We supply end-of-arm tools to robot integrators and machine builders. They want a hand that holds more shapes than a two-jaw gripper and costs less than a fully driven one: a three-finger robotic hand with four actuators, two fingers facing a thumb.

1. Volume: 200 hands a year.
2. Works cost: aim for €2,000, assembled and tested.
3. Payload 5 kg in a wrapping grip, and 15 N at each fingertip. The thumb must also hold 15 N sideways at full reach.
4. The thumb must work, under power, anywhere up to 50° to either side of centre.
5. The empty hand closes from fully open within 1.2 s.
6. If the emergency stop cuts the supply, the grip holds. A technician must then be able to free the part by hand.
7. With the thumb central and the hand open: at most 95 mm wide and 250 mm high from the mounting face. Mass at most 800 g.
8. It fits our existing arm adapter: a spigot 40 mm g6, 10 mm long, with six radial M3 threads 5.4 mm above its shoulder, 60° apart, the first on the hand's transverse axis.
9. Supply 24 to 48 V DC, 60 W. Control by RS-485 and CAN FD. Everything comes through one six-pole M9 cable, with no wires outside the hand.
10. Duty: eight-hour shifts of pick and place, indoors and dry, up to 35 °C. No washdown.
11. Our technicians must be able to change a damaged finger with hand tools.
12. The maker will be a small mechatronics firm with its own machining, sheet work, printing and assembly. Its usual subcontractors cast, forge, extrude, mould plastics and rubber, cut gears, heat-treat, grind, coat and build electronics.

## Design

## What 15 N at a tip asks of one motor

Four actuators leave one for each digit and one to swing the thumb. Each digit has three joints, so two must follow the first. That raises the torque, because the tip moves faster than the base joint alone would move it. The worst place is near 30° of curl: 15 N × (74 + 0.60 × 52 + 0.39 × 27) mm = 1.74 N m.

The swing is harder. The open thumb's pad is loaded 134.6 mm from the swivel axis: 15 N × 0.1346 m = 2.02 N m.

One gearmotor type, with two forms of output shaft, serves all four places, for the cost aim: 20 mm across, 30 long, 24 V, 12 W, 11 mN m, with a 36:1 head.

## Holding on when the supply is cut

| Choice | Alternative | Sized at the brief's limits | Result |
|---|---|---|---|
| Single-start worm | Two-start worm | Lead angle 9.5° instead of 4.8°; locks only above a friction of 0.16 instead of 0.08 | Greased bronze at rest may have 0.1, so two starts could let go |
| Worm | Spur gears and brakes | Four brakes at perhaps €50 are a tenth of the cost aim | Worm |
| Rigid couplers | Cords and return springs | The open middle joint needs 1.0 N m; on a 6 mm lever a cord pulls 170 N, and springs eat into a 0.46 N m margin | Couplers, which can't adapt to an object's shape |
| Thumb pivots 74 mm apart | One stub 12 mm long | A tip load puts 27 N on each pivot instead of 170 N | Two pivots |
| Sintered covers | Injection moulds | Ten shapes at perhaps €4,000 each add €200 a hand in the first year | Sintering |

The worm has module 0.7 and a pitch diameter of 8.4, and drives a 26-tooth wheel, 936:1 in all. Free speed is 16,000 / 936 = 17 rpm, or 103°/s.

The torque budget assumes a starting friction of 0.15, where the worm's efficiency is 0.34. The gearhead gives 11 × 36 × 0.81 = 320 N mm. Bearings and coupling take an estimated 53. The wheel then gives 267 × 26 × 0.34 = 2.36 N m, and 2.2 remains after the pivots.

Closing thrust is 2,200 / 9.1 = 242 N. An F5-10M thrust bearing, good for 830 N static, takes it. An Oldham disc between gearhead and worm passes torque without forcing the two shafts into line.

## Curling three joints with two pushrods

The first coupler runs from a pin in front of the base axis to a crank behind the middle axis. The second does the same for the tip. Crossed like this, both push as the digit closes, with up to 157 N and 80 N. The first bears 157 / (3 × 2) = 26 MPa in its greased eyes. A thumb coupler 0.8 mm longer gives the thumb its extra curl.

## Swinging the thumb under the palm

The thumb sits on a C-shaped carrier that turns about the wrist's own axis, between a bush in the flange and one in the swivel case. A worm turns a full wheel on top of it.

A motor in line with this worm would run into a finger's motor, which begins 20.8 mm from the centre. So the motor lies above the worm, and three spur gears of 19, 20 and 21 teeth lead down, which makes 1,035:1 in all. After their losses 2.41 N m remains, and I rate the swivel at 2.3. At the thumb's full reach, 143 mm out, 15 N asks 2.15, so the margin is thin. A spur gear with 19 teeth on the worm too would swing a tenth faster, but its 2.1 N m would hold only 14.7 N there.

## Carrying the tips' load to the wrist

Both fingers stand on a 3 mm deck on the swivel case, which sits on a milled palm frame. With 15 N on both tips, the frame's foot sees 6.0 N m, about 350 N on each front M3. Just above the foot the ribbed plate carries 5.8 N m at 29 MPa, so stiffness decides its section: it tilts by less than 0.3°.

The palm's covers carry no tip load. The front housing does take the grip on the palm pad, so it bears on the swivel case.

## Materials and processes at 200 a year

| Pieces | Material | Process and what it asks |
|---|---|---|
| Flange | 6061 | Turned, then milled |
| Palm frame, swivel case, thumb carrier | 6061 | Milled; bores that must line up are finished in one set-up or jig |
| Knuckles, phalanx frames | 7075 | Milled; cheeks as thin as 1.5 mm |
| Deck | 7075 | Laser-cut, then drilled |
| Worms, spur gears | 16MnCr5 | Turned, cut, case-hardened; bearing seats ground |
| Wheels | Phosphor bronze | Throated blank, plunge-hobbed |
| Couplers | Phosphor bronze | Laser-cut, eyes reamed |
| Coupler and idler pins, Oldham discs | 420 stainless | Turned, hardened |
| Axis shafts | 303 stainless | Turned and ground; hardly magnetic, as each holds an angle sensor's magnet |
| Base and idler bushes | Phosphor bronze | Turned |
| Worm spacers | 303 stainless | Turned |
| Bearing retainers | 304 stainless | Laser-cut, then drilled |
| Covers | PA12 | Sintered; thin walls and slots without tooling |
| Pads | NBR | Pressed in two-plate moulds |

Gearmotors, bearings, the other bushes, dowels, screws, fan and socket are bought.

## Heat, boards and wires

Indoor, dry duty allows open vents. A 25 mm fan behind the swivel case blows past the palm's motors and out through side slots. The thumb's motor has vents only.

A driver board and a control board stand behind the palm frame. Each digit's base joint and the swivel have a magnetic angle sensor. The thumb's leads run down the swivel axis, where they twist instead of bending, and pass the frame through a grommet. The six contacts carry two power wires and two for each bus.

## Building it, and getting a finger off

1. Each knuckle gets its base and top bushes, then its worm with the lower bush, shimmed to 0.02 to 0.04 mm of end play, then its gearmotor.
2. The phalanx chain is pinned together, set into the knuckle on one shaft, and covered from the tip down.
3. The swivel case is built and doweled to the palm frame. The carrier slides into mesh from the front; its upper shaft drops in from above.
4. Flange, swivel motor, deck with both fingers, boards, fan and covers follow.

To change a finger, take off the back shell and front housing, unplug both fingers' leads, lift the deck and undo four M2 screws. Wheel and proximal frame are reamed together, so they are replaced as a pair.

## Check against the brief

The model doesn't yet have five things that this table calls for: the digit worms' friction rings, the palm pad's hollow, the cover's hatch, the H7 on the adapter's bore and the swung thumb's closing limits.

| Need | Verdict |
|---|---|
| 200 a year | Met by choice of process: moulds only for the rubber pads |
| €2,000 | Not costed: the parts must be priced, and assembly and testing timed, before release. Served by one gearmotor type, one digit repeated with two pieces changed for the thumb, no brakes and no cover moulds |
| 5 kg wrapping grip | Missed as a general grip. A bar must first be seated on the thumb housing; held higher, it slips down to that seat. Other attitudes are to be tested. The palm pad must get a hollow across it in which a bar beds, to be tried with 49 N in every attitude; until it passes, 5 kg may only ride upright on that seat. The hollow's shape has to be worked out: its lower edge must stop the bar's slip, and the pad is only 4.3 mm thick |
| 15 N at each tip | To be tested with the worm's friction ring in place: 1.74 N m asked, 2.2 available, or at most 1.93 once the ring takes 30 N mm × 26 × 0.34 = 0.27 N m. A ring that drags a little more leaves under a tenth to spare |
| 15 N sideways on the thumb | To be tested: at full reach, 143 mm out, 15 N × 0.143 m = 2.15 N m is asked, and the 2.3 N m rating gives 16.1 N. That 7% to spare rests on an assumed friction, so a pull at full reach must confirm it |
| Thumb 50° each way | Met for the swing: 60°. Swung out, the thumb would run its tip into the palm pad, so the controller must read both its angle sensors and stop its closing earlier, at an angle to be worked out for each swing. A thumb closed at the centre, 1 mm from the pad, would run into it by swinging out, so the controller must open it first |
| Closes in 1.2 s | To be tested: 0.88 s at free speed, before drag and any voltage lost in the converter at 24 V |
| Grip holds without power | Missed under vibration. If friction falls to 0.05, only the idle gearmotor's drag holds the worm, and the part could drop. Each digit's worm must get a friction ring that holds the 242 N × 4.2 mm × 0.03 = 30 N mm turning it back. The ring's material and seat have to be worked out: in the worm's grease its drag must stay above 30 N mm, and below the 0.46 N m / (26 × 0.34) = 52 N mm that would use up the tip's margin. Then the grip must be tested under vibration. The swivel's worm can't spare that torque, so it must pass the test without a ring; if it slips, it needs a brake that grips when the power goes, and the room and cost of one have to be worked out |
| Freed by hand | Missed below 30° of curl, where the cover hides the worm's 2 mm key socket. Above that, one turn opens a digit by 14°. The cover's back must become a hatch, screwed to the frame from behind, that takes the two screw posts above the socket away with it, so that a key can turn the worm at any curl. Those posts are all that holds the cover to the frame, so another fixing for the rest of it has to be worked out, and the cover's strength there has to be checked |
| 95 × 250 mm, 800 g | Met: 85 × 223 mm, 700 g |
| Adapter | Met in nominal size: 40 mm bore, with 10.3 mm clear for the 10 mm spigot, and six countersunk M3 holes 5.4 mm up, 60° apart from the transverse axis. The fit is open: at the general tolerance of ±0.3 mm the bore could refuse a g6 spigot, so its drawing must call for H7 |
| 60 W | To be tested. The controller holds the motors to 24 V × 2.1 A = 50 W. With 2 W for the 5 V rail, and an assumed 90% in the converter, the hand draws 52 / 0.9 = 58 W; at 2.5 A the motors alone would take all 60. Three digits at full load and speed ask 2.3 A, so the controller then slows them |
| Both buses, one cable | To be tested; no wire runs outside |
| Eight-hour duty at 35 °C | To be tested, the thumb's motor first |
| Finger changed with hand tools | Met for the two fingers: hand tools do the swap, though the deck must come off. The new finger's current limit has to be set against a load cell, so each spare finger comes with that limit measured at the works, and the technician enters it over either bus. Another hand's driver may put it an assumed 5% off, or 2.7 × 0.05 = 0.14 N m, and the peak then still stands at 2.56 or more, over the rated 2.2. To be tested for the thumb, whose foot screws are reached from inside its carrier |

design.py (build123d, millimetres) builds the pieces and their assembly, and ends with product, the parts list, where each made piece names the folder of its shop programs. Its other words: bodies: what moves as one, the first standing still; joins: how the copies of a body hold; joints: a tree, each at 0 in the pose drawn; flexible: thin and springy; loops: pins that close a linkage; couples: gears, screws, belts and cables; cables: drawn only; order: each copy with the way it comes from, and how far; show: about six seconds of the product at work; stands: false if it is held, hung or bolted down; mounted: what a wall, door or bench holds; part_of: the larger machine; in_place: wound, tied or threaded where it sits; carries: the load of its use; yearly: how many are made in a year; spec: the ratings, loads, sizes and flows of such a product; drives: what moves each axis; tools: tool points with their payload; tolerances: datums, sizes and fits that matter, by piece. Part 1 of 4:

FILE: design.py
"""Three-finger robot hand with ten joints and four gearmotors.

Each digit is one module: a gearmotor and a self-locking worm turn the proximal phalanx, and two crossed
couplers curl the middle and distal ones. A fourth gearmotor swivels the thumb about the wrist's axis.
In a digit, X runs along the joint axes, Y toward the pads and Z toward the tip.
"""

import math
from functools import cache

from build123d import *


# ---- Axes
FINGER_X, FINGER_Y, FINGER_Z = 30.8, 3, 134  # base axis of the fingers
THUMB_Y, THUMB_Z = 58, 67.5  # base axis of the thumb
MIDDLE_AXIS = (-3, 33)  # from the base axis
TIP_AXIS = (10, 23.5)  # from the middle axis
TIP_LEAN = 20  # the fingertip pad's seat, from upright
SEAT_LEAN = 36  # the middle pad's seat, from upright
THUMB_CURL = 6.5  # the open thumb's middle joint stands further bent than a finger's
FINGER_RANGE, THUMB_RANGE, SWIVEL_RANGE = 90, 72, 60  # closed, a fingertip is 4 from the palm pad and the thumb's 1

# ---- Linkage: radius and angle of each pin about its joint
BASE_ANCHOR, MIDDLE_CRANK = (6.3, -42), (8.2, 232)
MIDDLE_ANCHOR, TIP_CRANK = (4.5, -45), (6, 190)
COUPLER_T, COUPLER_EYE, COUPLER_HOLE = 1.5, 2.2, 2.03  # tip coupler
BASE_COUPLER_T, BASE_EYE, BASE_HOLE = 2, 2.3, 3  # the greased eyes bear 26 MPa at 15 N on the tip
COUPLER_PIN_SEAT, COUPLER_PIN_HEAD = 2.5, (4.2, 0.3)
LINK_PIN_D, LINK_PIN_L, WHEEL_PIN_L, SWIVEL_PIN_L = 2, 8, 7, 10
JOINT_PIN_D, JOINT_PIN_L, BUSH_D, BUSH_L = 3, 13, 4.5, 3
PRESS, RUN, PLAY = 0.02, 0.03, 0.05
CLOSE, JIG_POSITION = 0.02, 0.1  # the band of a face or bore that is finished and gauged to fit, and the zone of a hole from the drill jig
DOWEL_SLOT, SLOT_SHIFT = (2.8, LINK_PIN_D + PLAY), 0.2  # long and wide, and set outward: of two dowels one places the piece, and the other, in this slot, only clocks it
LINK_PIN_SEAT, JOINT_PIN_SEAT = LINK_PIN_D - PRESS, JOINT_PIN_D - 0.03  # reamed under size for ISO 2338 pins: link pins m6, joint pins h8 to run in their bushes
WHEEL_PIN_SEAT = 1.99  # reamed through a digit's wheel and both cheeks of its frame together; the thin cheeks take only a light press

# ---- Gearing, which runs in grease
MODULE, PRESSURE_ANGLE, BACKLASH = 0.7, 20, 0.03
WORM_PITCH_D, WORM_HALF, WORM_NECK_D, WORM_BORE = 8.4, 4.5, 6.5, 10
WORM_LEAD = math.pi * MODULE
WORM_D, WORM_ROOT_D = WORM_PITCH_D + 2 * MODULE, WORM_PITCH_D - 2.5 * MODULE
WORM_GROOVE = 0.46  # at the root
LEAD_ANGLE = math.degrees(math.atan(MODULE / WORM_PITCH_D))
WHEEL_TEETH, WHEEL_W, WHEEL_OUTER_R, WHEEL_PIN_R = 26, 6, 10.2, 5
WHEEL_R, THROAT_R = MODULE * WHEEL_TEETH / 2, WORM_PITCH_D / 2 - MODULE
THROAT_HALF = 2.1  # so far the teeth wrap the worm; their ends run straight on, and let the grease in
WORM_OFFSET = WHEEL_R + WORM_PITCH_D / 2
WEB_W, RIM_R, SECTOR = 4, 7.2, (-1.5, 8.5)  # a digit's wheel is a sector, to pass under the hood: from and to in pitches, from the tooth in mesh when open
WHEEL_BORE = 4.2  # a digit's wheel is placed by its two pins alone, and clears the axis shaft
TOP_BUSH_Z, WORM_END_GAP = 5.7, 0.3
SOCKET_LEAD_D = 3.2  # of the motor gear's D bore
DISC_D, DISC_T, DISC_SLOTS = 7.5, 3.7, (2.3, 1.6)  # Oldham disc, and the depth of its slots for the gearhead's tang and the worm's
TANG_T, TANG_SHAFT_L, MOTOR_TANG_L, WORM_TANG_L = 2, 3, 2.5, 1.7  # the digits' gearmotors are ordered with a short, hardened shaft with two flats
DISC_SLOT_W = TANG_T + 2 * PLAY
WORM_SPACER = (8, WORM_BORE - RUN, 4)  # bore, outside, length
KEY_SIZE, KEY_DEEP, KEY_SLOT, CHIP_ROOM = 2, 2.5, 2.8, 1  # ISO 2936 key, to turn a worm by hand
SPUR_MODULE, GEAR_TEETH, IDLER_TEETH, MOTOR_TEETH, GEAR_W, IDLER_HUB_D = 0.5, 21, 20, 19, 3.5, 5.6  # 19 on the worm too would hold only 14.7 N at the thumb's full reach
GEAR_GAP, GEAR_COLLAR = 0.7, (6.5, 0.5)  # from the retainer to the teeth; the motor gear's collar bears on its bearing's inner ring
GEAR_CENTRES, MOTOR_CENTRES = (SPUR_MODULE * (teeth + IDLER_TEETH) / 2 for teeth in (GEAR_TEETH, MOTOR_TEETH))  # from worm to idler, and on to the motor
IDLER_BEARING, MOTOR_BEARING = 40.25, 101.45  # the angles of these two lines, which keep the motor between the case's block and the deck
PINION_SEAT, PINION_FLAT = 4, 1.5
IDLER_BORE, IDLER_PIN_SEAT, IDLER_PIN_HEAD = 4, 3.5, (6, 0.4)

# ---- Gearmotor and bearings (bore, outside, width)
MOTOR_D, MOTOR_L, GEARHEAD_L, MOTOR_PCD, MOTOR_PILOT_D, MOTOR_PILOT = 20, 30, 17, 16, 11, 0.8
MOTOR_SHAFT_D, MOTOR_SHAFT_L, MOTOR_FLAT, MOTOR_FLAT_L = 3, 9.8, 1, 6  # length and flat of the swivel's D shaft
D_PLAY = 0.04  # of a D bore on its shaft
THRUST_BEARING, THRUST_WASHER_T = (5, 10, 4), 1.3  # F5-10M, 830 N static against a thrust of 300 N at peak
WORM_BUSH, TOP_BUSH, TOP_BUSH_RIM = (5, 10, 4), (4, 6, 4), (8, 1)  # sintered bronze
WORM_BEARING, GEAR_BEARING = (4, 10, 4), (5, 11, 5)  # MR104 ZZ and 685 ZZ: 270 and 280 N static, against 195 and 136 N at peak
BEARING_SLIP = 0.005  # the swivel worm slides in its radial bearings, so that its thrust bearings take all the thrust
WORM_SHIM, END_PLAY = (7, 9.8, 0.5), 0.03  # each worm's stack is measured, and its shims are packed, 0.2 to 0.8 thick, to leave 0.02 to 0.04 of end play
AXIS_BUSH, SWIVEL_BUSH_RIM = (4.04, 5.5, 3), (9.5, 0.75)  # as pressed in; they carry up to 320 N
BASE_BUSH_L, BASE_BUSH_RIM_D, BASE_BUSH_RELIEF = 2.4, 7.5, (5.3, 0.4)  # its length in the cheek, its flange, and the groove that lets this seat
SHAFT_D, SHAFT_L, SWIVEL_SHAFT_L, MAGNET_D, MAGNET_L = 4, 13, 20, 2.5, 1.5  # the angle sensor's magnet is magnetised across its diameter
SHAFT_K5, MAGNET_GAP = 0.004, 0.2  # the gap lies between a magnet and its sensor's board
SHAFT_SEAT, WASHER_SEAT = SHAFT_D - PRESS, THRUST_BEARING[0] + SHAFT_K5

# ---- Screws: clearance holes after ISO 273, heads (diameter, height); all that go into metal take medium thread locker
CLEAR = {1.4: 1.6, 1.6: 1.8, 2: 2.2, 2.2: 2.4, 3: 3.4}
PITCH = {1.6: 0.35, 2: 0.4, 3: 0.5}
CAP_HEAD = {2: (3.8, 2), 3: (5.5, 3)}
PAN_HEAD = {1.4: (2.7, 1.2), 1.6: (2.5, 0.6), 2: (4, 1.6), 2.2: (4.2, 1.8), 3: (5.7, 1.65)}
SUNK_HEAD_D = 3.8  # M2, head after ISO 7046
LEAD_IN, SEAT_LEAD = 0.3, 0.2  # pins and bushes are pressed flush, or to a shoulder

# ---- Knuckle, the gear case of a digit but for its nose
FOOT_HALF, FOOT_BACK, FOOT_FRONT, FOOT_Z, FOOT_TOP = 10.2, -24, 8.5, -19.5, -12.5
NOSE_BACK, NOSE_TOP = 6.3, -9.7
TOWER_BACK, TOWER_FRONT, TOWER_TOP, TOWER_R = -19.6, -7.3, 9.8, 19.8
TOWER_HALF, TOWER_STEP = 6, -10.6  # narrower at the back, where the motor's screws stand beside it
CHEEK_IN, CHEEK_OUT, CHEEK_R = 4.1, 6.6, 5.9
WINDOW_HALF, WINDOW_R, WINDOWS = 3.7, 2.1, ((8, -8.6), (6.4, -10.6))  # half height and floor
FOOT_SCREWS = [(x, y) for x in (-8, 8) for y in (-22.3, -1.8)]
MOTOR_SCREWS = [(side * MOTOR_PCD / 2, -WORM_OFFSET) for side in (-1, 1)]
COVER_SCREW, COVER_THREAD = (-5.2, -16.8), 5.2
WIRE_NOTCH, WIRE_NOTCH_W = (8, 2.6), 3.2

# ---- Phalanx frames
FRAME_HALF, HUB_HALF, HUB_R, HUB_LOBE_R, JOINT_R, LOBE_R = 4, 3.55, 4.5, 2, 3.7, 2.3
STEM_BACK, STEM_FRONT, WHEEL_SLOT_TOP, COUPLER_SLOT_FROM = -6, 1.3, 5, 26.5
COUPLER_SLOT, WHEEL_SLOT = 1.8, WEB_W + 2 * PLAY
SHELL_SCREWS, SHELL_SCREW_SEAT = (15.5, 22.5), 2.5
FORK_R = 3.3
WEB_BACK, WEB_FROM, WEB_TO = 6.8, 12.4, 19
WEB_SCREW_X, WEB_SCREW_Z, WEB_SPOT_D, WEB_SPOT_Y = 2.45, 15.8, 3, 8.5
PADDLE_T, PADDLE_END, TIP_SLOT_TO = 2.4, 28.2, 4.2
PADDLE_STEPS = ((11, 17.5, 6.3), (17.5, PADDLE_END, 4.8))  # from, to, half width

# ---- Digit covers: half widths, and outlines as (toward the pads, toward the tip)
SKIN, EDGE_R, COVER_GAP = 1.1, 2, 0.3  # the gap lies between a printed cover and what moves past it
BASE_HALF, PROXIMAL_HALF, MIDDLE_HALF, DISTAL_HALF = 11.7, 10.4, 9, 7.5
BASE_BACK = [(-25.5, -19.4), (-25.1, -9), (-23.7, 0.4), (-20.3, 9.9)]
THUMB_BASE_BACK = [(-28.4, -19.4), (-27.7, -12), (-24.7, 0), (-19.9, 10.8)]
BASE_DIP, BASE_FRONT, BASE_STEP = (-3.8, 1), 3.3, -8.9
NOSE_SEAM, SEAM_W, SEAM_DEEP = 5.2, 0.5, 0.2
THUMB_EARS, EAR_HIGH = [((0, 0), 4.2), ((3.2, -3.3), 3.1)], 0.7  # centre and radius
PROXIMAL_BACK = [(-17.8, 9.6), (-18.3, 13.5), (-14.9, 34.4)]
PROXIMAL_CROWN = [(-11, 38.2), (-6.2, 37.9)]
PROXIMAL_FRONT, PROXIMAL_SHOULDER, HOOD_R, HOOD_T, HOOD_END = 4.8, 28.6, 9.7, 0.8, -35
PROXIMAL_SKIRT_R, PROXIMAL_HEM, KEY_SLOT_TOP = 21.2, 188, 9.2
PROXIMAL_PAD = (19, 17, 3)  # wide, long, thick
MIDDLE_SKIRT_R, MIDDLE_BACK_TOP, MIDDLE_TOP, MIDDLE_FRONT = 10.6, (-3.3, 25.4), 27, 15.6
MIDDLE_HEM, MIDDLE_RIM, MIDDLE_RIM_R = [(-7, 7.2), (2, 6.4)], [(-0.9, MIDDLE_TOP), (-3.9, 25.1)], 3.3
SEAT_START, SEAT_L = (4.1, 6.9), 18.5
MIDDLE_PAD = [(0, 0), (3.8, 3.6), (9.8, 6.3), (17.5, 3.4), (SEAT_L, 0)]  # along the seat, above it
MIDDLE_PAD_HALF, MIDDLE_PAD_DRAFT = 8.8, 15
DISTAL_SKIRT_R, DISTAL_FRONT, DISTAL_CHIN = 10.7, 5.2, 6
DISTAL_BACK = [(-10, 6.7), (-8.3, 15.2), (-6, 26), (-3.6, 34)]
TIP_SEAT, TIP_SEAT_FROM = -2.5, 12.7
TIP_ROWS = [(12.7, 7.5, 7.7), (18, 7.3, 7.7), (23, 6.8, 7.3), (27, 6.1, 6.4), (29.7, 5.2, 5.3), (31.7, 3.8, 3.8), (32.8, 2.2, 2.2), (33.2, 0.8, 1)]  # along, half width, pad height
TIP_SCREWS = [(side * x, z) for x, z in ((4.7, 15.3), (3.3, 26.4)) for side in (-1, 1)]
TIP_SCREW_SEAT, TIP_SCREW_HOLE, TIP_SCREW_BORE = -4.4, 1.9, 2.8  # shank and head have 0.3 of room in the printed shell

# ---- Wrist flange
FLANGE_D, FLANGE_H, BOSS_D, BOSS_Z = 51, 15.8, 32.6, 17
SPIGOT_D, CEILING_Z = 40, 12.3  # takes the 40 g6 x 10 spigot of an adapter to the arm's ISO 9409-1 face; nothing hangs below 10.3
RADIAL_HOLES, RADIAL_Z, RADIAL_SINK = 6, 5.4, 6.3  # for countersunk M3
SOLE_SCREWS, RIB_SCREWS, RIB_THREAD = [(-4.3, -16.2), (4.3, -16.2)], [(-12.8, -11.3), (12.8, -11.3)], 7.4
FRAME_DOWELS, DOWEL_DEEP, DOWEL_ROOM = [(-16.6, -11.5), (16.6, -11.5)], 2.2, 0.5  # so deep in the flange, and the room at each end
WRIST_WIRE, WRIST_WIRE_D, WRIST_SLOT, SLEEVE = (8.7, -15.9), 2.4, (1.5, 3), (1.5, 2.5, 6)

# ---- Palm covers
PALM_HALF, PALM_BACK, PALM_SEAM, PALM_FRONT, PALM_TOP, PALM_WALL = 42.5, -33.8, -11.5, 11.7, 114.5, 1.6
SHIELD_FROM, SHIELD_NARROWS, SHIELD_FLATTENS = 72, 20.3, 10.5
BROW, BROW_R = [(PALM_BACK, 101.5), (-33, 105.7), (-29.6, PALM_TOP)], 2.5
VENTS, VENT_PITCH, VENT_W, VENT_FROM, VENT_TO, VENT_GROOVE = 25, 3, 1.5, 67.6, 107, 0.6
VENT_BAND_Z, VENT_BAND, VENT_SHORT_TO, VENT_SHORT_FROM = 87.3, (2.1, 4.7), 101.8, 77
SOCKET_Z, SOCKET_D, SOCKET_MOUTH, SOCKET_SEAT, SOCKET_WALL, SOCKET_RECESS = 25.9, 9, -32.5, -25.6, 2, 12.3
SHELL_BOSSES = [(side * x, z) for x, z in ((36, 74), (25, 29)) for side in (-1, 1)]
INSERT_D, INSERT_L = 3, 4
FOOT_RELIEF = (FLANGE_H, 19, 22)  # heights at which the lining is let in, for the rear corners of the palm frame's foot
HOUSING_Z, HOUSING_WALL, HOUSING_R = 80.4, 1.5, 3
SIDE_VENTS, SIDE_VENT_Y, SIDE_VENT_FROM, SIDE_VENT_TO, SIDE_VENT_SHORT = 7, -9.4, 84, 112.4, 98.4
BRIDGE_TOP, BRIDGE_BACK, BRIDGE_R, BRIDGE_SCREW_Z = 120.2, -22.5, 5.2, 117.8
BRIDGE_SCREWS = [(-6, 5), (6, 5)]
PALM_PAD, PALM_PAD_Z = (82, 28, 4.3), 99.3

# ---- Thumb housing
THUMB_HALF, THUMB_BACK_R, THUMB_BOTTOM, THUMB_TOP, WING_BACK, WING_FRONT = 12.5, 10.5, 18, 78.7, 22.7, 43.8
WING_ROWS = [(19.5, 14.1, 28.2), (23, 15.3, 28.8), (28, 16.7, 30), (40, 18.1, 34), (52, 18.7, 38.5), (64, 18.7, 40.3), (THUMB_TOP, 18.7, 40.5)]  # height, half width, front of the flank
WING_FOOT = [(THUMB_BOTTOM, 1.5), (18.5, 0.5), (WING_ROWS[0][0], 0)]  # height, inset
THUMB_VENTS, THUMB_VENT_Y, THUMB_VENT_ROWS = 7, 3.7, ((19.9, 52), (54, 68))
WING_BLEND, BLEND_VENT_FROM = 1.5, 22.5  # the last vent lies in the blend between flank and wing
THUMB_SCREW_X, THUMB_SCREW_Y = 4.3, 29
THUMB_WIRE_Z = 40

# ---- Palm frame, swivel case, deck and thumb carrier
PLATE_T, PLATE_TOP, LEDGE_HALF, LEDGE_BACK, LEDGE_T = 3, 79.1, 12, -30.5, 5
RIB_STEPS = ((10.3, 19.4, -8.9), (15.2, 17.8, -6.5))  # inner edge, outer edge at the foot, and front; the steps clear the thumb's swing
RIB_OUT, RIB_KNEE, RIB_TOP = 21.5, 21, 78
SOLE_HALF, SOLE_BACK, SOLE_TOP = 12.5, -19, 21.2
CASE_HALF, CASE_WALL, CASE_BACK, CASE_FRONT, CASE_BLOCK_TOP, CASE_HEEL_TOP = 14.5, 4.5, -23, 9, 91.2, 85.7
CASE_SCREWS, CASE_SCREW_SEAT, CASE_SPOT_D, CASE_DOWELS = [(-4.8, -22.2), (4.8, -22.2)], 82.5, 6, [(-9.5, -27), (9.5, -27)]
CASE_SLOT_DEEP = 3.5
CASE_SLOT_AT, FLANGE_SLOT_AT = ((x + SLOT_SHIFT, y) for x, y in (CASE_DOWELS[1], FRAME_DOWELS[1]))
WHEEL_Z, WHEEL_ROOM_R, WHEEL_ROOM_TOP = 85.2, WHEEL_OUTER_R + 0.4, 89.1
SADDLE_W = 20.6
AIRWAY_Z, AIRWAY_H, AIRWAY_DEEP = 100, 9, 4
RETAINER_T, RETAINER_R, RETAINER_EAR, RETAINER_HOLE, RETAINER_SCREWS = 1.5, 6, 2.6, 7, [(-7.6, 0), (7.6, 0)]  # it bears on the outer ring alone
GEAR_X = CASE_HALF + RETAINER_T + GEAR_GAP
DECK_T, DECK_HALF, DECK_BACK, DECK_FRONT = 3, 40.8, -22.2, 10
DECK_SCREWS = [(x, y) for x in (-12.2, 12.2) for y in (-19.3, 6)]
DECK_WIRE_D = 4
DECK_THREAD, RETAINER_THREAD, FAN_THREAD, SENSOR_THREAD = 4, 4.1, 3.6, 2.8
ARM_HALF, ARM_BACK, UPPER_ARM, LOWER_ARM, NECK_D = 7.5, -7.5, (69.5, 76.5), (19.7, 26.5), 14
PIVOT_D, PIVOT_SCREW_Z, PIVOT_SCREW_L, PUSH_OUT_D = 7, 80.2, 5, 3
PIVOT_SCREW_ANGLE = 50  # from +x: tap and key pass beside the upper arm, and through the open front of the wheel's room
MOUNT_HALF, MOUNT_T, MOUNT_SPAN = 12.5, 4, (42, 68.4)
TIE_Y, TIE_GROOVE = 19, 3
MOUNT_Y, THUMB_MOTOR_Z = THUMB_Y + FOOT_Z, THUMB_Z - WORM_OFFSET

# ---- Electrics
FAN_S, FAN_T, FAN_PITCH, FAN_Z, FAN_HUB, FAN_BLADES, FAN_HOLE, FAN_SUNK = 25, 6, 20, 98.5, 13, 7, 2.8, 1
BOARD_T, BOARD_PAD, STANDOFF_L, STANDOFF_STUD = 1.2, 1.5, 6, 5
BOARD_Z, DRIVER_BOARD, CONTROL_BOARD = 55, (64, -20.5, 16), (60, -14.5, 16)  # wide, lower edge, upper edge
BOARD_SCREWS = [(x, y) for x in (-26.5, 26.5) for y in (-11, 12.5)]
BOARD_NOTCH = (15, 13)  # of the driver board: wide and deep
BOARD_TABS = [((12.6, 28.8), (16, 23.6)), ((17, 28.8), (16, 24.7)), ((7.5, 33.4), (-21.7, -8))]  # its converters' room, from and to in x and y; the first stays under the swivel case
DRIVER_PLUGS = {"right finger": (32, 1, 0), "left finger": (-32, 1, 180), "thumb": (8.5, -14.3, 180), "swivel": (-17.5, 16, 90),  # mouth and the way that it faces
                "supply": (-15.6, -20.5, 270), "ribbon": (0, 14.5, 90)}
CONTROL_PLUGS = {"right finger": (20.5, 16, 90), "left finger": (-20.5, 16, 90), "thumb": (-13, -14.5, 270), "swivel": (13, -14.5, 270),
                 "fan": (-14, 16, 90), "ribbon": (0, 14.5, 90)}
MOTOR_LEAD, SENSOR_LEAD, SUPPLY_LEAD, FAN_LEAD, RIBBON_T = 1.8, 1.2, 1, 0.8, 0.3
SUPPLY_LOOP_X, SUPPLY_LOOP_R, SUPPLY_PITCH = 5, 3.5, 1.5
GROMMET_HOLE, GROMMET_BORE, GROMMET_D, GROMMET_RIM, GROMMET_PANEL = 10, 7, 14, 2, 1.5
GROMMET_RECESS = GROMMET_D + 2
TIE_W, TIE_T, TIE_HEAD = 2.5, 1, (5, 4.7, 3.6)
DRIVER_Y = PALM_SEAM - PLATE_T - BOARD_PAD
CONTROL_Y = DRIVER_Y - BOARD_T - STANDOFF_L
SENSOR_T, SENSOR_SCREWS = 0.8, [(-8.8, 4), (-8.8, -2.6)]
SENSOR_PADS, SENSOR_PAD_PITCH = (-9.3, -6.4), 2.1  # the first of three
SENSOR_OUTLINE = [(4, 4), (-4, 4), (-6.2, 6.2), (-11, 6.2), (-11, -11.7), (-7, -11.7), (-7, -7.5), (-4, -4), (4, -4)]

UP, DOWN = (Align.CENTER, Align.CENTER, Align.MIN), (Align.CENTER, Align.CENTER, Align.MAX)


# ---- Geometry helpers
def polar(radius, angle, about=(0, 0)):
    return about[0] + radius * math.cos(math.radians(angle)), about[1] + radius * math.sin(math.radians(angle))


def bearing_of(a, b):
    return math.degrees(math.atan2(b[1] - a[1], b[0] - a[0]))


def belt(*wheels):
    """The face inside a belt that runs anticlockwise round wheels (x, y, r): r = 0 is a corner, r < 0 a hollow."""
    spans = []
    for a, b in zip(wheels, wheels[1:] + wheels[:1]):
        normal = bearing_of(a, b) - math.degrees(math.acos((a[2] - b[2]) / math.dist(a[:2], b[:2])))
        spans.append((polar(a[2], normal, a), polar(b[2], normal, b), polar(1, normal + 90)))
    edges = []
    for (start, end, way), (following, _, _) in zip(spans, spans[1:] + spans[:1]):
        edges.append(Edge.make_line(start, end))
        if math.dist(end, following) > 1e-6:
            edges.append(Edge.make_tangent_arc(end, way, following))
    return Face(Wire(edges))


def slab(x, y, z, mode=Mode.ADD):
    """A box between two values on each axis, in the part being built."""
    with Locations((min(x), min(y), min(z))):
        return Box(abs(x[1] - x[0]), abs(y[1] - y[0]), abs(z[1] - z[0]), align=Align.MIN, mode=mode)


def facing(point, way):
    return Location(Plane(point, z_dir=way))


def bore(point, way, d, depth, lead=0.0, pointed=False):
    """A hole from point along way in the part being built, with a lead-in and a drill's point if asked."""
    with Locations(facing(point, way)):
        Cylinder(d / 2, depth, align=UP, mode=Mode.SUBTRACT)
        if lead:
            Cone(d / 2 + lead, d / 2, lead, align=UP, mode=Mode.SUBTRACT)
        if pointed:
            with Locations((0, 0, depth)):
                Cone(d / 2, 0, 0.3 * d, align=UP, mode=Mode.SUBTRACT)


def sunk(point, way, depth):
    """A countersunk clearance hole for M2."""
    bore(point, way, CLEAR[2], depth, lead=(SUNK_HEAD_D - CLEAR[2]) / 2)


def tapped(point, way, d, depth):
    """A blind thread, with its core hole three pitches deeper."""
    bore(point, way, d, depth)
    bore(point, way, d - PITCH[d], depth + 3 * PITCH[d], pointed=True)


def flank_edges(part, half, behind):
    """The edges of both flanks that lie behind a given y."""
    return [e for e in part.edges() if all(abs(abs((e @ t).X) - half) < 1e-4 and (e @ t).Y < behind for t in (0, 0.5, 1))]


def tip_angle(middle):
    """How far the tip joint bends when the middle joint has bent by that angle."""
    anchor = polar(MIDDLE_ANCHOR[0], MIDDLE_ANCHOR[1] + middle)
    span, crank = math.dist(TIP_AXIS, anchor), TIP_CRANK[0]
    opening = math.degrees(math.acos((span**2 + crank**2 - TIP_COUPLER_L**2) / (2 * span * crank)))
    return (TIP_CRANK[1] - bearing_of(TIP_AXIS, anchor) + opening + 180) % 360 - 180


def crank_pin(middle):
    return polar(MIDDLE_CRANK[0], MIDDLE_CRANK[1] - middle, MIDDLE_AXIS)


ANCHOR_PIN, KNEE_PIN = polar(*BASE_ANCHOR), polar(*MIDDLE_ANCHOR, MIDDLE_AXIS)
TIP_PIN = polar(TIP_CRANK[0], TIP_CRANK[1] + TIP_LEAN)  # in the distal frame, whose Z lies along the pad's seat
FINGER_COUPLER_L, THUMB_COUPLER_L = (math.dist(ANCHOR_PIN, crank_pin(curl)) for curl in (0, THUMB_CURL))
TIP_COUPLER_L = math.dist(polar(*MIDDLE_ANCHOR), polar(*TIP_CRANK, TIP_AXIS))
PILOT_Z = FOOT_Z + MOTOR_PILOT
WORM_BUSH_Z, DISC_Z = PILOT_Z + WORM_SPACER[2], PILOT_Z + (WORM_SPACER[2] - DISC_T) / 2
THRUST_Z = WORM_BUSH_Z + WORM_BUSH[2] + WORM_SHIM[2]  # from the wheel's centre, along the worm
SWIVEL_THRUST_Z = WORM_BEARING[2] + WORM_SHIM[2] + END_PLAY / 2 - CASE_HALF
WORM_SHOULDER = TOP_BUSH_Z - END_PLAY  # runs on the top bush's flange when the digit opens
SWIVEL_WORM_AT = (-WORM_OFFSET, WHEEL_Z)
IDLER_AT = polar(GEAR_CENTRES, IDLER_BEARING, SWIVEL_WORM_AT)
SWIVEL_MOTOR_Y, SWIVEL_MOTOR_Z = polar(MOTOR_CENTRES, MOTOR_BEARING, IDLER_AT)
SECTOR_FROM, SECTOR_TO = (180 + 360 * pitches / WHEEL_TEETH for pitches in SECTOR)
WHEEL_PINS, SWIVEL_PINS = [polar(WHEEL_PIN_R, angle) for angle in (180, 270)], [(0, -WHEEL_PIN_R), (0, WHEEL_PIN_R)]


# ---- Gearing
def tooth_outline(teeth):
    """A spur gear's section, with a tooth on +X."""
    pitch_r = SPUR_MODULE * teeth / 2
    base_r = pitch_r * math.cos(math.radians(PRESSURE_ANGLE))
    radii = [pitch_r + k * SPUR_MODULE for k in (-1.25, -0.5, 0, 0.5, 1)]

    def half_angle(r):
        roll = math.acos(min(base_r / r, 1))
        at_pitch = (math.pi * SPUR_MODULE / 2 - BACKLASH) / (2 * pitch_r) + math.tan(math.radians(PRESSURE_ANGLE)) - math.radians(PRESSURE_ANGLE)
        return math.degrees(at_pitch - math.tan(roll) + roll)

    edges = []
    for k in range(teeth):
        centre, following = 360 * k / teeth, 360 * (k + 1) / teeth
        rising, falling = ([polar(r, centre + side * half_angle(r)) for r in radii] for side in (-1, 1))
        edges += [Edge.make_spline([Vector(p) for p in rising]), Edge.make_line(rising[-1], falling[-1]), Edge.make_spline([Vector(p) for p in falling[::-1]])]
        edges.append(Edge.make_line(falling[0], polar(radii[0], following - half_angle(radii[0]))))
    return Face(Wire(edges))


def meshed(phase, teeth, bearing, other):
    """Where a tooth of the other gear points, if it lies on that bearing from a gear with a tooth at phase."""
    return bearing + 180 + (180 + (bearing - phase) * teeth) / other


def gap_root(z):
    return WORM_OFFSET - math.sqrt((WORM_PITCH_D / 2 + 1.25 * MODULE) ** 2 - z**2)


def gap_flank(r, z, side):
    """The angle from a gap's middle to its flank: the furthest that a hob of the worm's size reaches as the wheel rolls past."""
    reaches = []
    for k in range(-50, 51):
        turn = math.acos(min(gap_root(z) / r, 1)) * k / 50
        across = WORM_OFFSET - r * math.cos(turn)
        half = (WORM_LEAD / 2 + BACKLASH) / 2 - (math.hypot(across, z) - WORM_PITCH_D / 2) * math.tan(math.radians(PRESSURE_ANGLE))
        advance = side * WORM_LEAD * math.atan2(z, across) / math.tau
        reaches.append(turn + (half + advance - r * math.sin(turn)) / WHEEL_R)
    return side * math.degrees(max(reaches))


def gap_section(z):
    radii = [gap_root(z) + (WHEEL_OUTER_R + 0.1 - gap_root(z)) * part for part in (0, 0.05, 0.15, 0.3, 0.5, 0.75, 1)]
    with BuildSketch() as section:
        with BuildLine():
            flanks = [Spline(*[polar(r, gap_flank(r, z, side)) for r in radii]) for side in (-1, 1)]
            for end in (0, 1):
                Line(flanks[0] @ end, flanks[1] @ end)
        make_face()
    return Pos(0, 0, z) * section.sketch


def throated_wheel(gaps):
    """A rim that wraps the worm, with gaps so many pitches from the tooth on -X."""
    sections, beyond = [gap_section(k * THROAT_HALF / 2) for k in range(-2, 3)], WHEEL_W / 2 + 0.1 - THROAT_HALF
    twist = math.degrees(beyond * math.tan(math.radians(LEAD_ANGLE)) / WHEEL_R)
    with BuildPart() as gap:
        loft(sections)
        for side, end in ((-1, sections[0]), (1, sections[-1])):
            loft([end, Pos(0, 0, side * beyond) * Rot(0, 0, side * twist) * end])
    with BuildPart() as wheel:
        Cylinder(WHEEL_OUTER_R, WHEEL_W)
        chamfer(wheel.edges().filter_by(GeomType.CIRCLE), 0.2)
        Torus(WORM_OFFSET, THROAT_R, mode=Mode.SUBTRACT)
        with Locations(*[Rot(0, 0, 180 + 360 * pitches / WHEEL_TEETH) for pitches in gaps]):
            add(gap.part, mode=Mode.SUBTRACT)
    return wheel.part


def make_worm_wheel(toothed=True):
    """Hobbed on a bore of the size of the frame's shaft seat. A gauge pin through both centres it in its frame while the pin holes are reamed
    through the two; then its bore is opened, and the two stay a pair."""
    with BuildPart() as wheel:
        add(throated_wheel([SECTOR[0] + k for k in range(round(SECTOR[1] - SECTOR[0]) + 1) if toothed]))
        with BuildSketch() as sector:
            Polygon((0, 0), *[polar(2 * WHEEL_OUTER_R, angle) for angle in (SECTOR_FROM, (SECTOR_FROM + SECTOR_TO) / 2, SECTOR_TO)], align=None)
            Circle(HUB_R)
            fillet([sector.vertices().sort_by_distance(polar(HUB_R, angle))[0] for angle in (SECTOR_FROM, SECTOR_TO)], 1.6)
        extrude(amount=WHEEL_W, both=True, mode=Mode.INTERSECT)
        for side in (-1, 1):
            bore((0, 0, side * WEB_W / 2), (0, 0, side), 2 * RIM_R, WHEEL_W)
        Hole(WHEEL_BORE / 2)
        with Locations(*WHEEL_PINS):
            Hole(WHEEL_PIN_SEAT / 2)
    return wheel.part


def make_swivel_wheel():
    with BuildPart() as wheel:
        add(throated_wheel([k + 0.5 for k in range(WHEEL_TEETH)]))
        bore((0, 0, WHEEL_W / 2), (0, 0, -1), SHAFT_D, WHEEL_W, SEAT_LEAD)
        with Locations(*SWIVEL_PINS):
            Hole(LINK_PIN_SEAT / 2)
    return wheel.part


def d_section(d, flat, play=D_PLAY):
    """The bore for a shaft with a flat toward +X."""
    with BuildSketch() as section:
        Circle((d + play) / 2)
        split(bisect_by=Plane.YZ.offset(flat + play / 2), keep=Keep.BOTTOM)
    return section.sketch


def spur_gear(teeth, width, d, flat):
    with BuildPart() as gear:
        with BuildSketch():
            add(tooth_outline(teeth))
            add(d_section(d, flat), mode=Mode.SUBTRACT)
        extrude(amount=width)
    return gear.part


MOTOR_GEAR_Z, MOTOR_HUB_L = GEAR_X - CASE_HALF + CASE_WALL, GEAR_COLLAR[1] + GEAR_BEARING[2]  # the first from the gearhead's face
MOTOR_HUB_D, MOTOR_GEAR_FLAT_FROM = GEAR_BEARING[0] + SHAFT_K5, MOTOR_SHAFT_L - MOTOR_FLAT_L - MOTOR_GEAR_Z


def make_motor_gear():
    """Seats on the end of the shaft's flat, and leaves the case with its motor. Its hub runs in a ball bearing in the case's wall, which takes
    the teeth's force off the gearhead's shaft; the bond on that shaft cures in the case, so that the bearing centres it."""
    with BuildPart() as gear:
        add(spur_gear(MOTOR_TEETH, GEAR_W, MOTOR_SHAFT_D, MOTOR_FLAT))
        Cylinder(GEAR_COLLAR[0] / 2, GEAR_COLLAR[1], align=DOWN)
        Cylinder(MOTOR_HUB_D / 2, MOTOR_HUB_L, align=DOWN)
        chamfer(gear.edges().sort_by(Axis.Z)[0], SEAT_LEAD)
        with BuildSketch():
            add(d_section(MOTOR_SHAFT_D, MOTOR_FLAT))
        extrude(amount=-MOTOR_HUB_L, mode=Mode.SUBTRACT)
        bore((0, 0, -MOTOR_HUB_L), (0, 0, 1), SOCKET_LEAD_D, MOTOR_GEAR_FLAT_FROM + MOTOR_HUB_L, SEAT_LEAD)
    return gear.part


def make_worm_pinion():
    return spur_gear(GEAR_TEETH, GEAR_W, PINION_SEAT, PINION_FLAT)


IDLER_HUB_L = GEAR_X - CASE_HALF - PLAY


def make_idler_gear():
    with BuildPart() as gear:
        with BuildSketch():
            add(tooth_outline(IDLER_TEETH))
        extrude(amount=GEAR_W)
        bore((0, 0, 0), (0, 0, 1), IDLER_HUB_D, GEAR_W, SEAT_LEAD)
    return gear.part


def make_idler_bush():
    """Pressed flush with the idler's outer face, it stands out as its hub. The press closes its bore to size."""
    with BuildPart() as bush:
        with Locations((0, 0, GEAR_W)):
            Cylinder((IDLER_HUB_D + PRESS) / 2, GEAR_W + IDLER_HUB_L, align=DOWN)
        chamfer(bush.edges().filter_by(GeomType.CIRCLE), SEAT_LEAD)
        Hole((IDLER_BORE + PRESS) / 2)
    return bush.part


def thrust_steps(z):
    """Diameter and end of a worm's steps, from a thrust bearing at z to the end of the thread."""
    shoulder = z + THRUST_BEARING[2]
    return [(WORM_BUSH[0] - RUN, shoulder - THRUST_WASHER_T), (WASHER_SEAT, shoulder), (WORM_NECK_D, -WORM_HALF), (WORM_D, WORM_HALF)]


FLEXION_WORM_FROM, SWIVEL_WORM_FROM = FOOT_Z + TANG_SHAFT_L + WORM_END_GAP, -GEAR_X - GEAR_W
FLEXION_STEPS = [*thrust_steps(THRUST_Z), (WORM_NECK_D, WORM_SHOULDER), (TOP_BUSH[0] - RUN, TOP_BUSH_Z + TOP_BUSH[2])]
SWIVEL_JOURNAL = WORM_BEARING[0] - BEARING_SLIP  # runs on as the pinion's seat
SWIVEL_STEPS = [(SWIVEL_JOURNAL, SWIVEL_THRUST_Z), *thrust_steps(SWIVEL_THRUST_Z), (WORM_NECK_D, -SWIVEL_THRUST_Z - THRUST_BEARING[2]),
                (WASHER_SEAT, THRUST_WASHER_T - SWIVEL_THRUST_Z - THRUST_BEARING[2]), (WORM_BUSH[0] - RUN, -SWIVEL_THRUST_Z), (SWIVEL_JOURNAL, CASE_HALF)]


def worm(start, steps):
    """A stepped shaft with one right-hand start, whose groove faces +Y at z = 0."""
    flare = (WORM_D / 2 + 0.2 - WORM_ROOT_D / 2) * math.tan(math.radians(PRESSURE_ANGLE))
    turns = math.ceil(WORM_HALF / WORM_LEAD)
    with BuildPart() as groove:
        with BuildLine() as turn:
            Helix(WORM_LEAD, WORM_LEAD, WORM_PITCH_D / 2)
        with BuildSketch(Plane.XZ):
            Polygon((WORM_ROOT_D / 2, -WORM_GROOVE / 2), (WORM_D / 2 + 0.2, -WORM_GROOVE / 2 - flare),
                    (WORM_D / 2 + 0.2, WORM_GROOVE / 2 + flare), (WORM_ROOT_D / 2, WORM_GROOVE / 2), align=None)
        sweep(path=turn.line, is_frenet=True)
    with BuildPart() as shaft:
        for (d, end), begin in zip(steps, [start] + [z for _, z in steps]):
            with Locations((0, 0, begin)):
                Cylinder(d / 2, end - begin, align=UP)
        ends = shaft.edges().filter_by(GeomType.CIRCLE).sort_by(Axis.Z)
        chamfer([ends[0], ends[-1]], LEAD_IN)
        for k in range(-turns, turns):
            with Locations(Pos(0, 0, k * WORM_LEAD) * Rot(0, 0, 90)):
                add(groove.part, mode=Mode.SUBTRACT)
    return shaft.part


def make_flexion_worm():
    top = FLEXION_STEPS[-1][1]
    with BuildPart() as shaft:
        add(worm(FLEXION_WORM_FROM, FLEXION_STEPS))
        for side in (-1, 1):
            slab((-3, 3), (side * TANG_T / 2, side * 3), (FLEXION_WORM_FROM, FLEXION_WORM_FROM + WORM_TANG_L), Mode.SUBTRACT)
        bore((0, 0, top), (0, 0, -1), KEY_SIZE, KEY_DEEP + CHIP_ROOM, pointed=True)
        with BuildSketch(Plane.XY.offset(top)):
            RegularPolygon((KEY_SIZE + D_PLAY) / 2, 6, major_radius=False)
        extrude(amount=-KEY_DEEP, mode=Mode.SUBTRACT)
    return shaft.part


def make_oldham_disc():
    """Slides along the gearhead's tang one way and along the worm's across it, so it passes a couple at any offset up to 0.2.
    Only its greased slots' friction loads the gearhead's shaft sideways: about 30 N at rated torque, 2 from the gearhead's face."""
    half = DISC_SLOT_W / 2
    with BuildPart() as disc:
        Cylinder(DISC_D / 2, DISC_T, align=UP)
        for plane, face, inward, deep in zip((Plane.XZ, Plane.YZ), (0, DISC_T), (1, -1), DISC_SLOTS):
            with BuildSketch(plane):
                flank = [(half + SEAT_LEAD, face), (half, face + inward * SEAT_LEAD), (half, face + inward * deep)]
                Polygon(*flank, *[(-x, z) for x, z in reversed(flank)], align=None)
            extrude(amount=DISC_D, both=True, mode=Mode.SUBTRACT)
    return disc.part


def make_worm_spacer():
    """Stands round the Oldham disc, and takes the closing thrust from the worm bush to the gearhead's pilot."""
    with BuildPart() as spacer:
        Cylinder(WORM_SPACER[1] / 2, WORM_SPACER[2], align=UP)
        Hole(WORM_SPACER[0] / 2)
        chamfer(spacer.edges().filter_by(GeomType.CIRCLE), SEAT_LEAD)
    return spacer.part


def make_swivel_worm():
    with BuildPart() as shaft:
        add(worm(SWIVEL_WORM_FROM, SWIVEL_STEPS))
        slab((PINION_FLAT, 3), (-3, 3), (SWIVEL_WORM_FROM, -GEAR_X), Mode.SUBTRACT)
    return shaft.part


def make_axis_shaft():
    with BuildPart() as shaft:
        Cylinder((SHAFT_D + SHAFT_K5) / 2, SHAFT_L)
        chamfer(shaft.edges().filter_by(GeomType.CIRCLE), LEAD_IN)
        bore((0, 0, SHAFT_L / 2), (0, 0, -1), MAGNET_D + PLAY, MAGNET_L)
    return shaft.part


BASE_BUSH = (SHAFT_D + PLAY, AXIS_BUSH[1] + PRESS, BASE_BUSH_L)
BASE_BUSH_RIM = (BASE_BUSH_RIM_D, CHEEK_IN - HUB_HALF - RUN)


def make_base_bush():
    """Solid bronze, which leaves the angle magnet's field alone. It is pressed in from between the cheeks, and its flange, faced to suit
    the measured gap and hub, takes the worm's side force and keeps the wheel centred."""
    with BuildPart() as bush:
        with Locations((0, 0, BASE_BUSH_RELIEF[1])):
            Cylinder(BASE_BUSH[1] / 2, BASE_BUSH[2] - BASE_BUSH_RELIEF[1], align=UP)
        chamfer(bush.edges().sort_by(Axis.Z)[-1], SEAT_LEAD)
        Cylinder(BASE_BUSH_RELIEF[0] / 2, BASE_BUSH_RELIEF[1], align=UP)
        Cylinder(BASE_BUSH_RIM[0] / 2, BASE_BUSH_RIM[1], align=DOWN)
        Hole(BASE_BUSH[0] / 2)
    return bush.part


# ---- The digit's skeleton
def make_knuckle():
    with BuildPart() as knuckle:
        with BuildSketch(Plane.YZ):
            add(belt((FOOT_BACK, FOOT_Z, 0), (FOOT_FRONT, FOOT_Z, 0), (FOOT_FRONT, NOSE_TOP, 0), (NOSE_BACK, NOSE_TOP, 0),
                     (NOSE_BACK - 1.7, FOOT_TOP + 1.7, -1.7), (TOWER_FRONT + 1.7, FOOT_TOP + 1.7, -1.7), (TOWER_FRONT + 1.7, -CHEEK_R - 1.7, -1.7),
                     (*ANCHOR_PIN, LOBE_R), (0, 0, CHEEK_R), (TOWER_FRONT + 1.7, CHEEK_R + 1.7, -1.7), (TOWER_FRONT, TOWER_TOP, 0),
                     (TOWER_BACK, TOWER_TOP, 0), (TOWER_BACK - 1.7, FOOT_TOP + 1.7, -1.7), (FOOT_BACK + 0.4, FOOT_TOP, 0)))
        extrude(amount=FOOT_HALF, both=True)
        with BuildSketch(Plane.YZ):  # the proximal shell's skirt turns round the tower
            with Locations((TOWER_BACK, 0)):
                Rectangle(TOWER_STEP - TOWER_BACK, TOWER_TOP, align=Align.MIN)
            Circle(TOWER_R, mode=Mode.SUBTRACT)
        extrude(amount=FOOT_HALF, both=True, mode=Mode.SUBTRACT)
        for side in (-1, 1):
            slab((side * CHEEK_OUT, side * FOOT_HALF), (FOOT_BACK, NOSE_BACK - 1.7), (FOOT_TOP, TOWER_TOP), Mode.SUBTRACT)
            slab((side * CHEEK_OUT, side * FOOT_HALF), (0, FOOT_FRONT), (NOSE_TOP, TOWER_TOP), Mode.SUBTRACT)
            with BuildSketch(Plane.YZ.offset(side * TOWER_HALF)):
                add(belt((FOOT_BACK, FOOT_TOP, 0), (TOWER_STEP - 1.6, FOOT_TOP + 1.6, 1.6), (TOWER_STEP, TOWER_TOP, 0), (FOOT_BACK, TOWER_TOP, 0)))
            extrude(amount=side * (CHEEK_OUT - TOWER_HALF), mode=Mode.SUBTRACT)
        slab((-CHEEK_IN, CHEEK_IN), (TOWER_FRONT, FOOT_FRONT), (-CHEEK_R - 1.7, TOWER_TOP), Mode.SUBTRACT)
        for half, floor in WINDOWS:
            with BuildSketch(Plane.XZ.offset(-floor)):
                RectangleRounded(2 * WINDOW_HALF, 2 * half, WINDOW_R)
            extrude(amount=floor, mode=Mode.SUBTRACT)
        foot, up = (0, -WORM_OFFSET, FOOT_Z), (0, 0, 1)
        bore(foot, up, MOTOR_PILOT_D, MOTOR_PILOT, SEAT_LEAD)
        bore((0, -WORM_OFFSET, PILOT_Z), up, WORM_BORE, WORM_HALF + WORM_END_GAP - PILOT_Z, SEAT_LEAD)
        bore(foot, up, TOP_BUSH_RIM[0] + 0.3, TOP_BUSH_Z + TOP_BUSH_RIM[1] - FOOT_Z)
        bore(foot, up, TOP_BUSH[1], TOWER_TOP - FOOT_Z)
        for side in (-1, 1):
            bore((side * CHEEK_OUT, 0, 0), (-side, 0, 0), AXIS_BUSH[1], CHEEK_OUT, SEAT_LEAD)
            tapped((side * FOOT_HALF, *COVER_SCREW), (-side, 0, 0), 2, COVER_THREAD)
        bore((-CHEEK_OUT, *ANCHOR_PIN), (1, 0, 0), COUPLER_PIN_SEAT, 2 * CHEEK_OUT, SEAT_LEAD / 2)
        for places, d in ((MOTOR_SCREWS, CLEAR[2]), (FOOT_SCREWS, 2)):
            for x, y in places:
                bore((x, y, FOOT_Z), up, d, FOOT_TOP - FOOT_Z)
        for y, z in SENSOR_SCREWS:
            bore((0, y, z), (1, 0, 0), 1.6, CHEEK_OUT)
        with BuildSketch(Plane.XY.offset(FOOT_Z)):
            with Locations((WIRE_NOTCH[0] + 2, WIRE_NOTCH[1])):
                SlotCenterToCenter(4, WIRE_NOTCH_W)
        extrude(amount=FOOT_TOP - FOOT_Z, mode=Mode.SUBTRACT)
    return knuckle.part

def make_proximal_frame():
    with BuildPart() as frame:
        with BuildSketch(Plane.YZ):
            add(belt((0, 0, HUB_R), (STEM_FRONT + 3.2, 6.4, -3.2), (STEM_FRONT + 3.2, 25, -3.2), (*KNEE_PIN, LOBE_R), (*MIDDLE_AXIS, JOINT_R),
                     (STEM_BACK - 3.2, 26, -3.2), (STEM_BACK - 3.2, 4.5, -3.2), *[(*pin, HUB_LOBE_R) for pin in WHEEL_PINS]))
        extrude(amount=FRAME_HALF, both=True)
        for side in (-1, 1):  # the hub runs between the flanges of its bushes
            slab((side * HUB_HALF, side * FRAME_HALF), (-10, 10), (-10, WHEEL_SLOT_TOP), Mode.SUBTRACT)
            bore((side * FRAME_HALF, *MIDDLE_AXIS), (-side, 0, 0), BUSH_D, FRAME_HALF, SEAT_LEAD)
        slab((-WHEEL_SLOT / 2, WHEEL_SLOT / 2), (-10, 10), (-10, WHEEL_SLOT_TOP), Mode.SUBTRACT)
        slab((-COUPLER_SLOT / 2, COUPLER_SLOT / 2), (-10, 10), (COUPLER_SLOT_FROM, 40), Mode.SUBTRACT)
        for half, place, d in ((HUB_HALF, (0, 0), SHAFT_SEAT), *[(HUB_HALF, pin, WHEEL_PIN_SEAT) for pin in WHEEL_PINS], (FRAME_HALF, KNEE_PIN, LINK_PIN_SEAT)):
            bore((half, *place), (-1, 0, 0), d, 2 * half, SEAT_LEAD)
        for z in SHELL_SCREWS:
            bore((0, STEM_FRONT, z), (0, -1, 0), CLEAR[2.2], STEM_FRONT - STEM_BACK)
    return frame.part


def on_seat(along, above=0.0):
    """A point of the middle phalanx, measured from the start of its pad's seat."""
    return polar(above, -SEAT_LEAN, polar(along, 90 - SEAT_LEAN, SEAT_START))


def make_middle_frame():
    crank = polar(*MIDDLE_CRANK)
    with BuildPart() as frame:
        with BuildSketch(Plane.YZ):
            add(belt((*crank, LOBE_R), (0, 0, FORK_R), (*on_seat(-0.6, 3.2), -3.2), (*on_seat(14.6, -1.5), 1.5), (*TIP_AXIS, FORK_R)))
        extrude(amount=CHEEK_OUT, both=True)
        with BuildSketch(Plane.YZ):
            Rectangle(40, 60)
            with Locations((WEB_BACK, WEB_FROM)):
                Rectangle(10, WEB_TO - WEB_FROM, align=Align.MIN, mode=Mode.SUBTRACT)
        extrude(amount=CHEEK_IN, both=True, mode=Mode.SUBTRACT)
        for place in ((0, 0), TIP_AXIS):
            bore((CHEEK_OUT, *place), (-1, 0, 0), JOINT_PIN_SEAT, 2 * CHEEK_OUT, SEAT_LEAD)
        bore((-CHEEK_OUT, *crank), (1, 0, 0), COUPLER_PIN_SEAT, 2 * CHEEK_OUT, SEAT_LEAD / 2)
        for side in (-1, 1):
            bore((side * WEB_SCREW_X, WEB_BACK, WEB_SCREW_Z), (0, 1, 0), CLEAR[1.4], 5)
            bore((side * WEB_SCREW_X, WEB_SPOT_Y, WEB_SCREW_Z), (0, 1, 0), WEB_SPOT_D, 5)
    return frame.part


def make_distal_frame():
    face = TIP_SEAT + PADDLE_T
    with BuildPart() as frame:
        with BuildSketch(Plane.YZ):
            add(belt((0, 0, JOINT_R), (face + 3.2, 9, -3.2), (face, PADDLE_END, 0), (TIP_SEAT, PADDLE_END, 0), (TIP_SEAT - 3.2, 9, -3.2), (*TIP_PIN, COUPLER_EYE)))
        extrude(amount=FRAME_HALF, both=True)
        for start, end, half in PADDLE_STEPS:
            slab((-half, half), (TIP_SEAT, face), (start, end))
        slab((-COUPLER_SLOT / 2, COUPLER_SLOT / 2), (-10, 10), (-10, TIP_SLOT_TO), Mode.SUBTRACT)
        for side in (-1, 1):
            bore((side * FRAME_HALF, 0, 0), (-side, 0, 0), BUSH_D, FRAME_HALF, SEAT_LEAD)
        bore((FRAME_HALF, *TIP_PIN), (-1, 0, 0), LINK_PIN_SEAT, 2 * FRAME_HALF, SEAT_LEAD)
        for x, z in TIP_SCREWS:
            bore((x, TIP_SEAT, z), (0, 1, 0), 1.6, PADDLE_T)
    return frame.part


def coupler(length, thickness, hole, wheels):
    with BuildPart() as link:
        with BuildSketch():
            add(belt(*wheels))
            with Locations((0, 0), (length, 0)):
                Circle(hole / 2, mode=Mode.SUBTRACT)
        extrude(amount=thickness)
    return link.part


def base_coupler(length):
    """Cranked backward near its anchor, to pass under the hood."""
    return coupler(length, BASE_COUPLER_T, BASE_HOLE, ((0, 0, BASE_EYE), (5.3, -4.3, -4), (length, 0, BASE_EYE), (6, 1.5, 3.5)))


def make_finger_coupler():
    return base_coupler(FINGER_COUPLER_L)


def make_thumb_coupler():
    return base_coupler(THUMB_COUPLER_L)


def make_tip_coupler():
    waist = [(x, side * 4.4, -3) for side, xs in ((-1, (4, TIP_COUPLER_L - 4)), (1, (TIP_COUPLER_L - 4, 4))) for x in xs]
    return coupler(TIP_COUPLER_L, COUPLER_T, COUPLER_HOLE, ((0, 0, COUPLER_EYE), *waist[:2], (TIP_COUPLER_L, 0, COUPLER_EYE), *waist[2:]))


COUPLER_PIN = (COUPLER_PIN_HEAD, (BASE_HOLE - RUN, BASE_COUPLER_T + 2 * PLAY), (COUPLER_PIN_SEAT + PRESS, 2 * CHEEK_OUT - 0.2))
IDLER_PIN = (IDLER_PIN_HEAD, (IDLER_BORE - RUN, IDLER_HUB_L + GEAR_W + 2 * PLAY), (IDLER_PIN_SEAT + PRESS, CASE_WALL - 0.2))


def shoulder_pin(head, journal, shank):
    """Each step is a diameter and a length; the shoulder, at z = 0, sets the end play under the head."""
    with BuildPart() as pin:
        Cylinder(shank[0] / 2, shank[1], align=UP)
        chamfer(pin.edges().sort_by(Axis.Z)[-1], LEAD_IN)
        Cylinder(journal[0] / 2, journal[1], align=DOWN)
        with Locations((0, 0, -journal[1])):
            Cylinder(head[0] / 2, head[1], align=DOWN)
    return pin.part


def make_coupler_pin():
    """Goes through both cheeks."""
    return shoulder_pin(*COUPLER_PIN)


def make_idler_pin():
    return shoulder_pin(*IDLER_PIN)


# ---- The digit's covers and pads
def base_cover(back, ears=()):
    inside = PROXIMAL_HALF + COVER_GAP
    bottom, top = back[0][1], back[-1]
    with BuildPart() as room:
        with BuildSketch(Plane.YZ):
            with BuildLine():
                lining = [(y + SKIN + 0.05, z) for y, z in back]
                Spline(*lining)
                Polyline(lining[-1], (10, top[1]), (10, bottom), lining[0])
            make_face()
        extrude(amount=inside, both=True)
        fillet(flank_edges(room, inside, -15), EDGE_R - SKIN)
    with BuildPart() as cover:
        with BuildSketch(Plane.YZ):
            with BuildLine():
                Spline(*back)
                Polyline(top, (FOOT_FRONT, top[1]), (FOOT_FRONT, bottom), back[0])
            make_face()
        extrude(amount=BASE_HALF, both=True)
        fillet(flank_edges(cover, BASE_HALF, -15), EDGE_R)
        with BuildSketch(Plane.YZ) as flank:
            Polygon((-30, bottom), (FOOT_FRONT, bottom), (FOOT_FRONT, BASE_STEP), (BASE_FRONT, BASE_STEP), (BASE_FRONT, BASE_DIP[1]), BASE_DIP,
                    (top[0] + 1, top[1]), (-30, top[1]), align=None)
            fillet(flank.vertices().sort_by_distance((BASE_FRONT, BASE_DIP[1]))[0], 2.5)
            fillet(flank.vertices().sort_by_distance((FOOT_FRONT, BASE_STEP))[0], 1.2)
        extrude(amount=BASE_HALF + 1, both=True, mode=Mode.INTERSECT)
        add(room.part, mode=Mode.SUBTRACT)
        for side in (-1, 1):
            slab((side * FOOT_HALF, side * inside), (FOOT_BACK + 1, FOOT_FRONT), (bottom, FOOT_TOP - 0.5))
            sunk((side * BASE_HALF, *COVER_SCREW), (-side, 0, 0), 2)
            slab((side * BASE_HALF, side * (BASE_HALF - SEAM_DEEP)), (NOSE_SEAM - SEAM_W / 2, NOSE_SEAM + SEAM_W / 2), (bottom, BASE_STEP), Mode.SUBTRACT)
        for centre, radius in ears:
            with Locations(facing((-inside, *centre), (-1, 0, 0))):
                Cylinder(radius, BASE_HALF + EAR_HIGH - inside, align=UP)
    return cover.part


def make_finger_base_cover():
    return base_cover(BASE_BACK)


def make_thumb_base_cover():
    """With two raised ears, over the base axis and the coupler's anchor."""
    return base_cover(THUMB_BASE_BACK, THUMB_EARS)


def make_proximal_shell():
    inside = PROXIMAL_HALF - SKIN
    heel, calf, nape = PROXIMAL_BACK
    hem, join = polar(PROXIMAL_SKIRT_R, PROXIMAL_HEM), polar(PROXIMAL_SKIRT_R, 145)
    with BuildPart() as skirt:  # turns inside the base cover
        with BuildSketch(Plane.YZ):
            with BuildLine():
                RadiusArc(hem, join, PROXIMAL_SKIRT_R)
                Polyline(join, (0, join[1]), (0, hem[1]), hem)
            make_face()
        extrude(amount=PROXIMAL_HALF, both=True)
        fillet(flank_edges(skirt, PROXIMAL_HALF, -15), EDGE_R)
    with BuildPart() as hood:
        Cylinder(HOOD_R, 2 * PROXIMAL_HALF, rotation=(0, 90, 0))
        fillet(hood.edges().filter_by(GeomType.CIRCLE), 1.4)
        slab((-PROXIMAL_HALF, PROXIMAL_HALF), (-HOOD_R, -1), (-HOOD_R, HOOD_R), Mode.SUBTRACT)
    with BuildPart() as shell:
        with BuildSketch(Plane.YZ):
            with BuildLine():
                back = Line(calf, nape)
                TangentArc(calf, heel, tangent=-(back % 0))
                ThreePointArc(nape, *PROXIMAL_CROWN)
                Polyline(PROXIMAL_CROWN[1], (PROXIMAL_FRONT, PROXIMAL_SHOULDER - 0.4), (PROXIMAL_FRONT, heel[1]), heel)
            make_face()
        extrude(amount=PROXIMAL_HALF, both=True)
        fillet(flank_edges(shell, PROXIMAL_HALF, -15), EDGE_R)
        add(skirt.part)
        add(hood.part)
        with BuildSketch(Plane.YZ):
            with Locations((0, heel[1])):
                Polygon((-1, 0), (-1, -12), (0, -12), (PROXIMAL_FRONT, -5), (PROXIMAL_FRONT, 0), align=None)
        extrude(amount=PROXIMAL_HALF, both=True)
        with BuildSketch(Plane.YZ):
            with BuildLine():
                lining = PROXIMAL_SKIRT_R - SKIN
                arc = RadiusArc(polar(lining, 200), polar(lining, 147), lining)
                Polyline(arc @ 1, (calf[0] + SKIN, calf[1]), (nape[0] + SKIN + 0.8, nape[1] + 5), (12, 40), (12, -12), (-16, -12), arc @ 0)
            make_face()
        extrude(amount=inside, both=True, mode=Mode.SUBTRACT)
        slab((-KEY_SLOT / 2, KEY_SLOT / 2), (-PROXIMAL_SKIRT_R - 1, 0), (hem[1], KEY_SLOT_TOP), Mode.SUBTRACT)  # bares the worm's key socket from 30 degrees of curl
        for z in SHELL_SCREWS:
            wall = calf[0] + (z - calf[1]) * (nape[0] - calf[0]) / (nape[1] - calf[1]) + SKIN - 0.4
            with Locations(facing((0, STEM_BACK, z), (0, -1, 0))):
                Cylinder(2.5, STEM_BACK - wall, align=UP)
            bore((0, STEM_BACK, z), (0, -1, 0), 1.75, 6)
    return shell.part
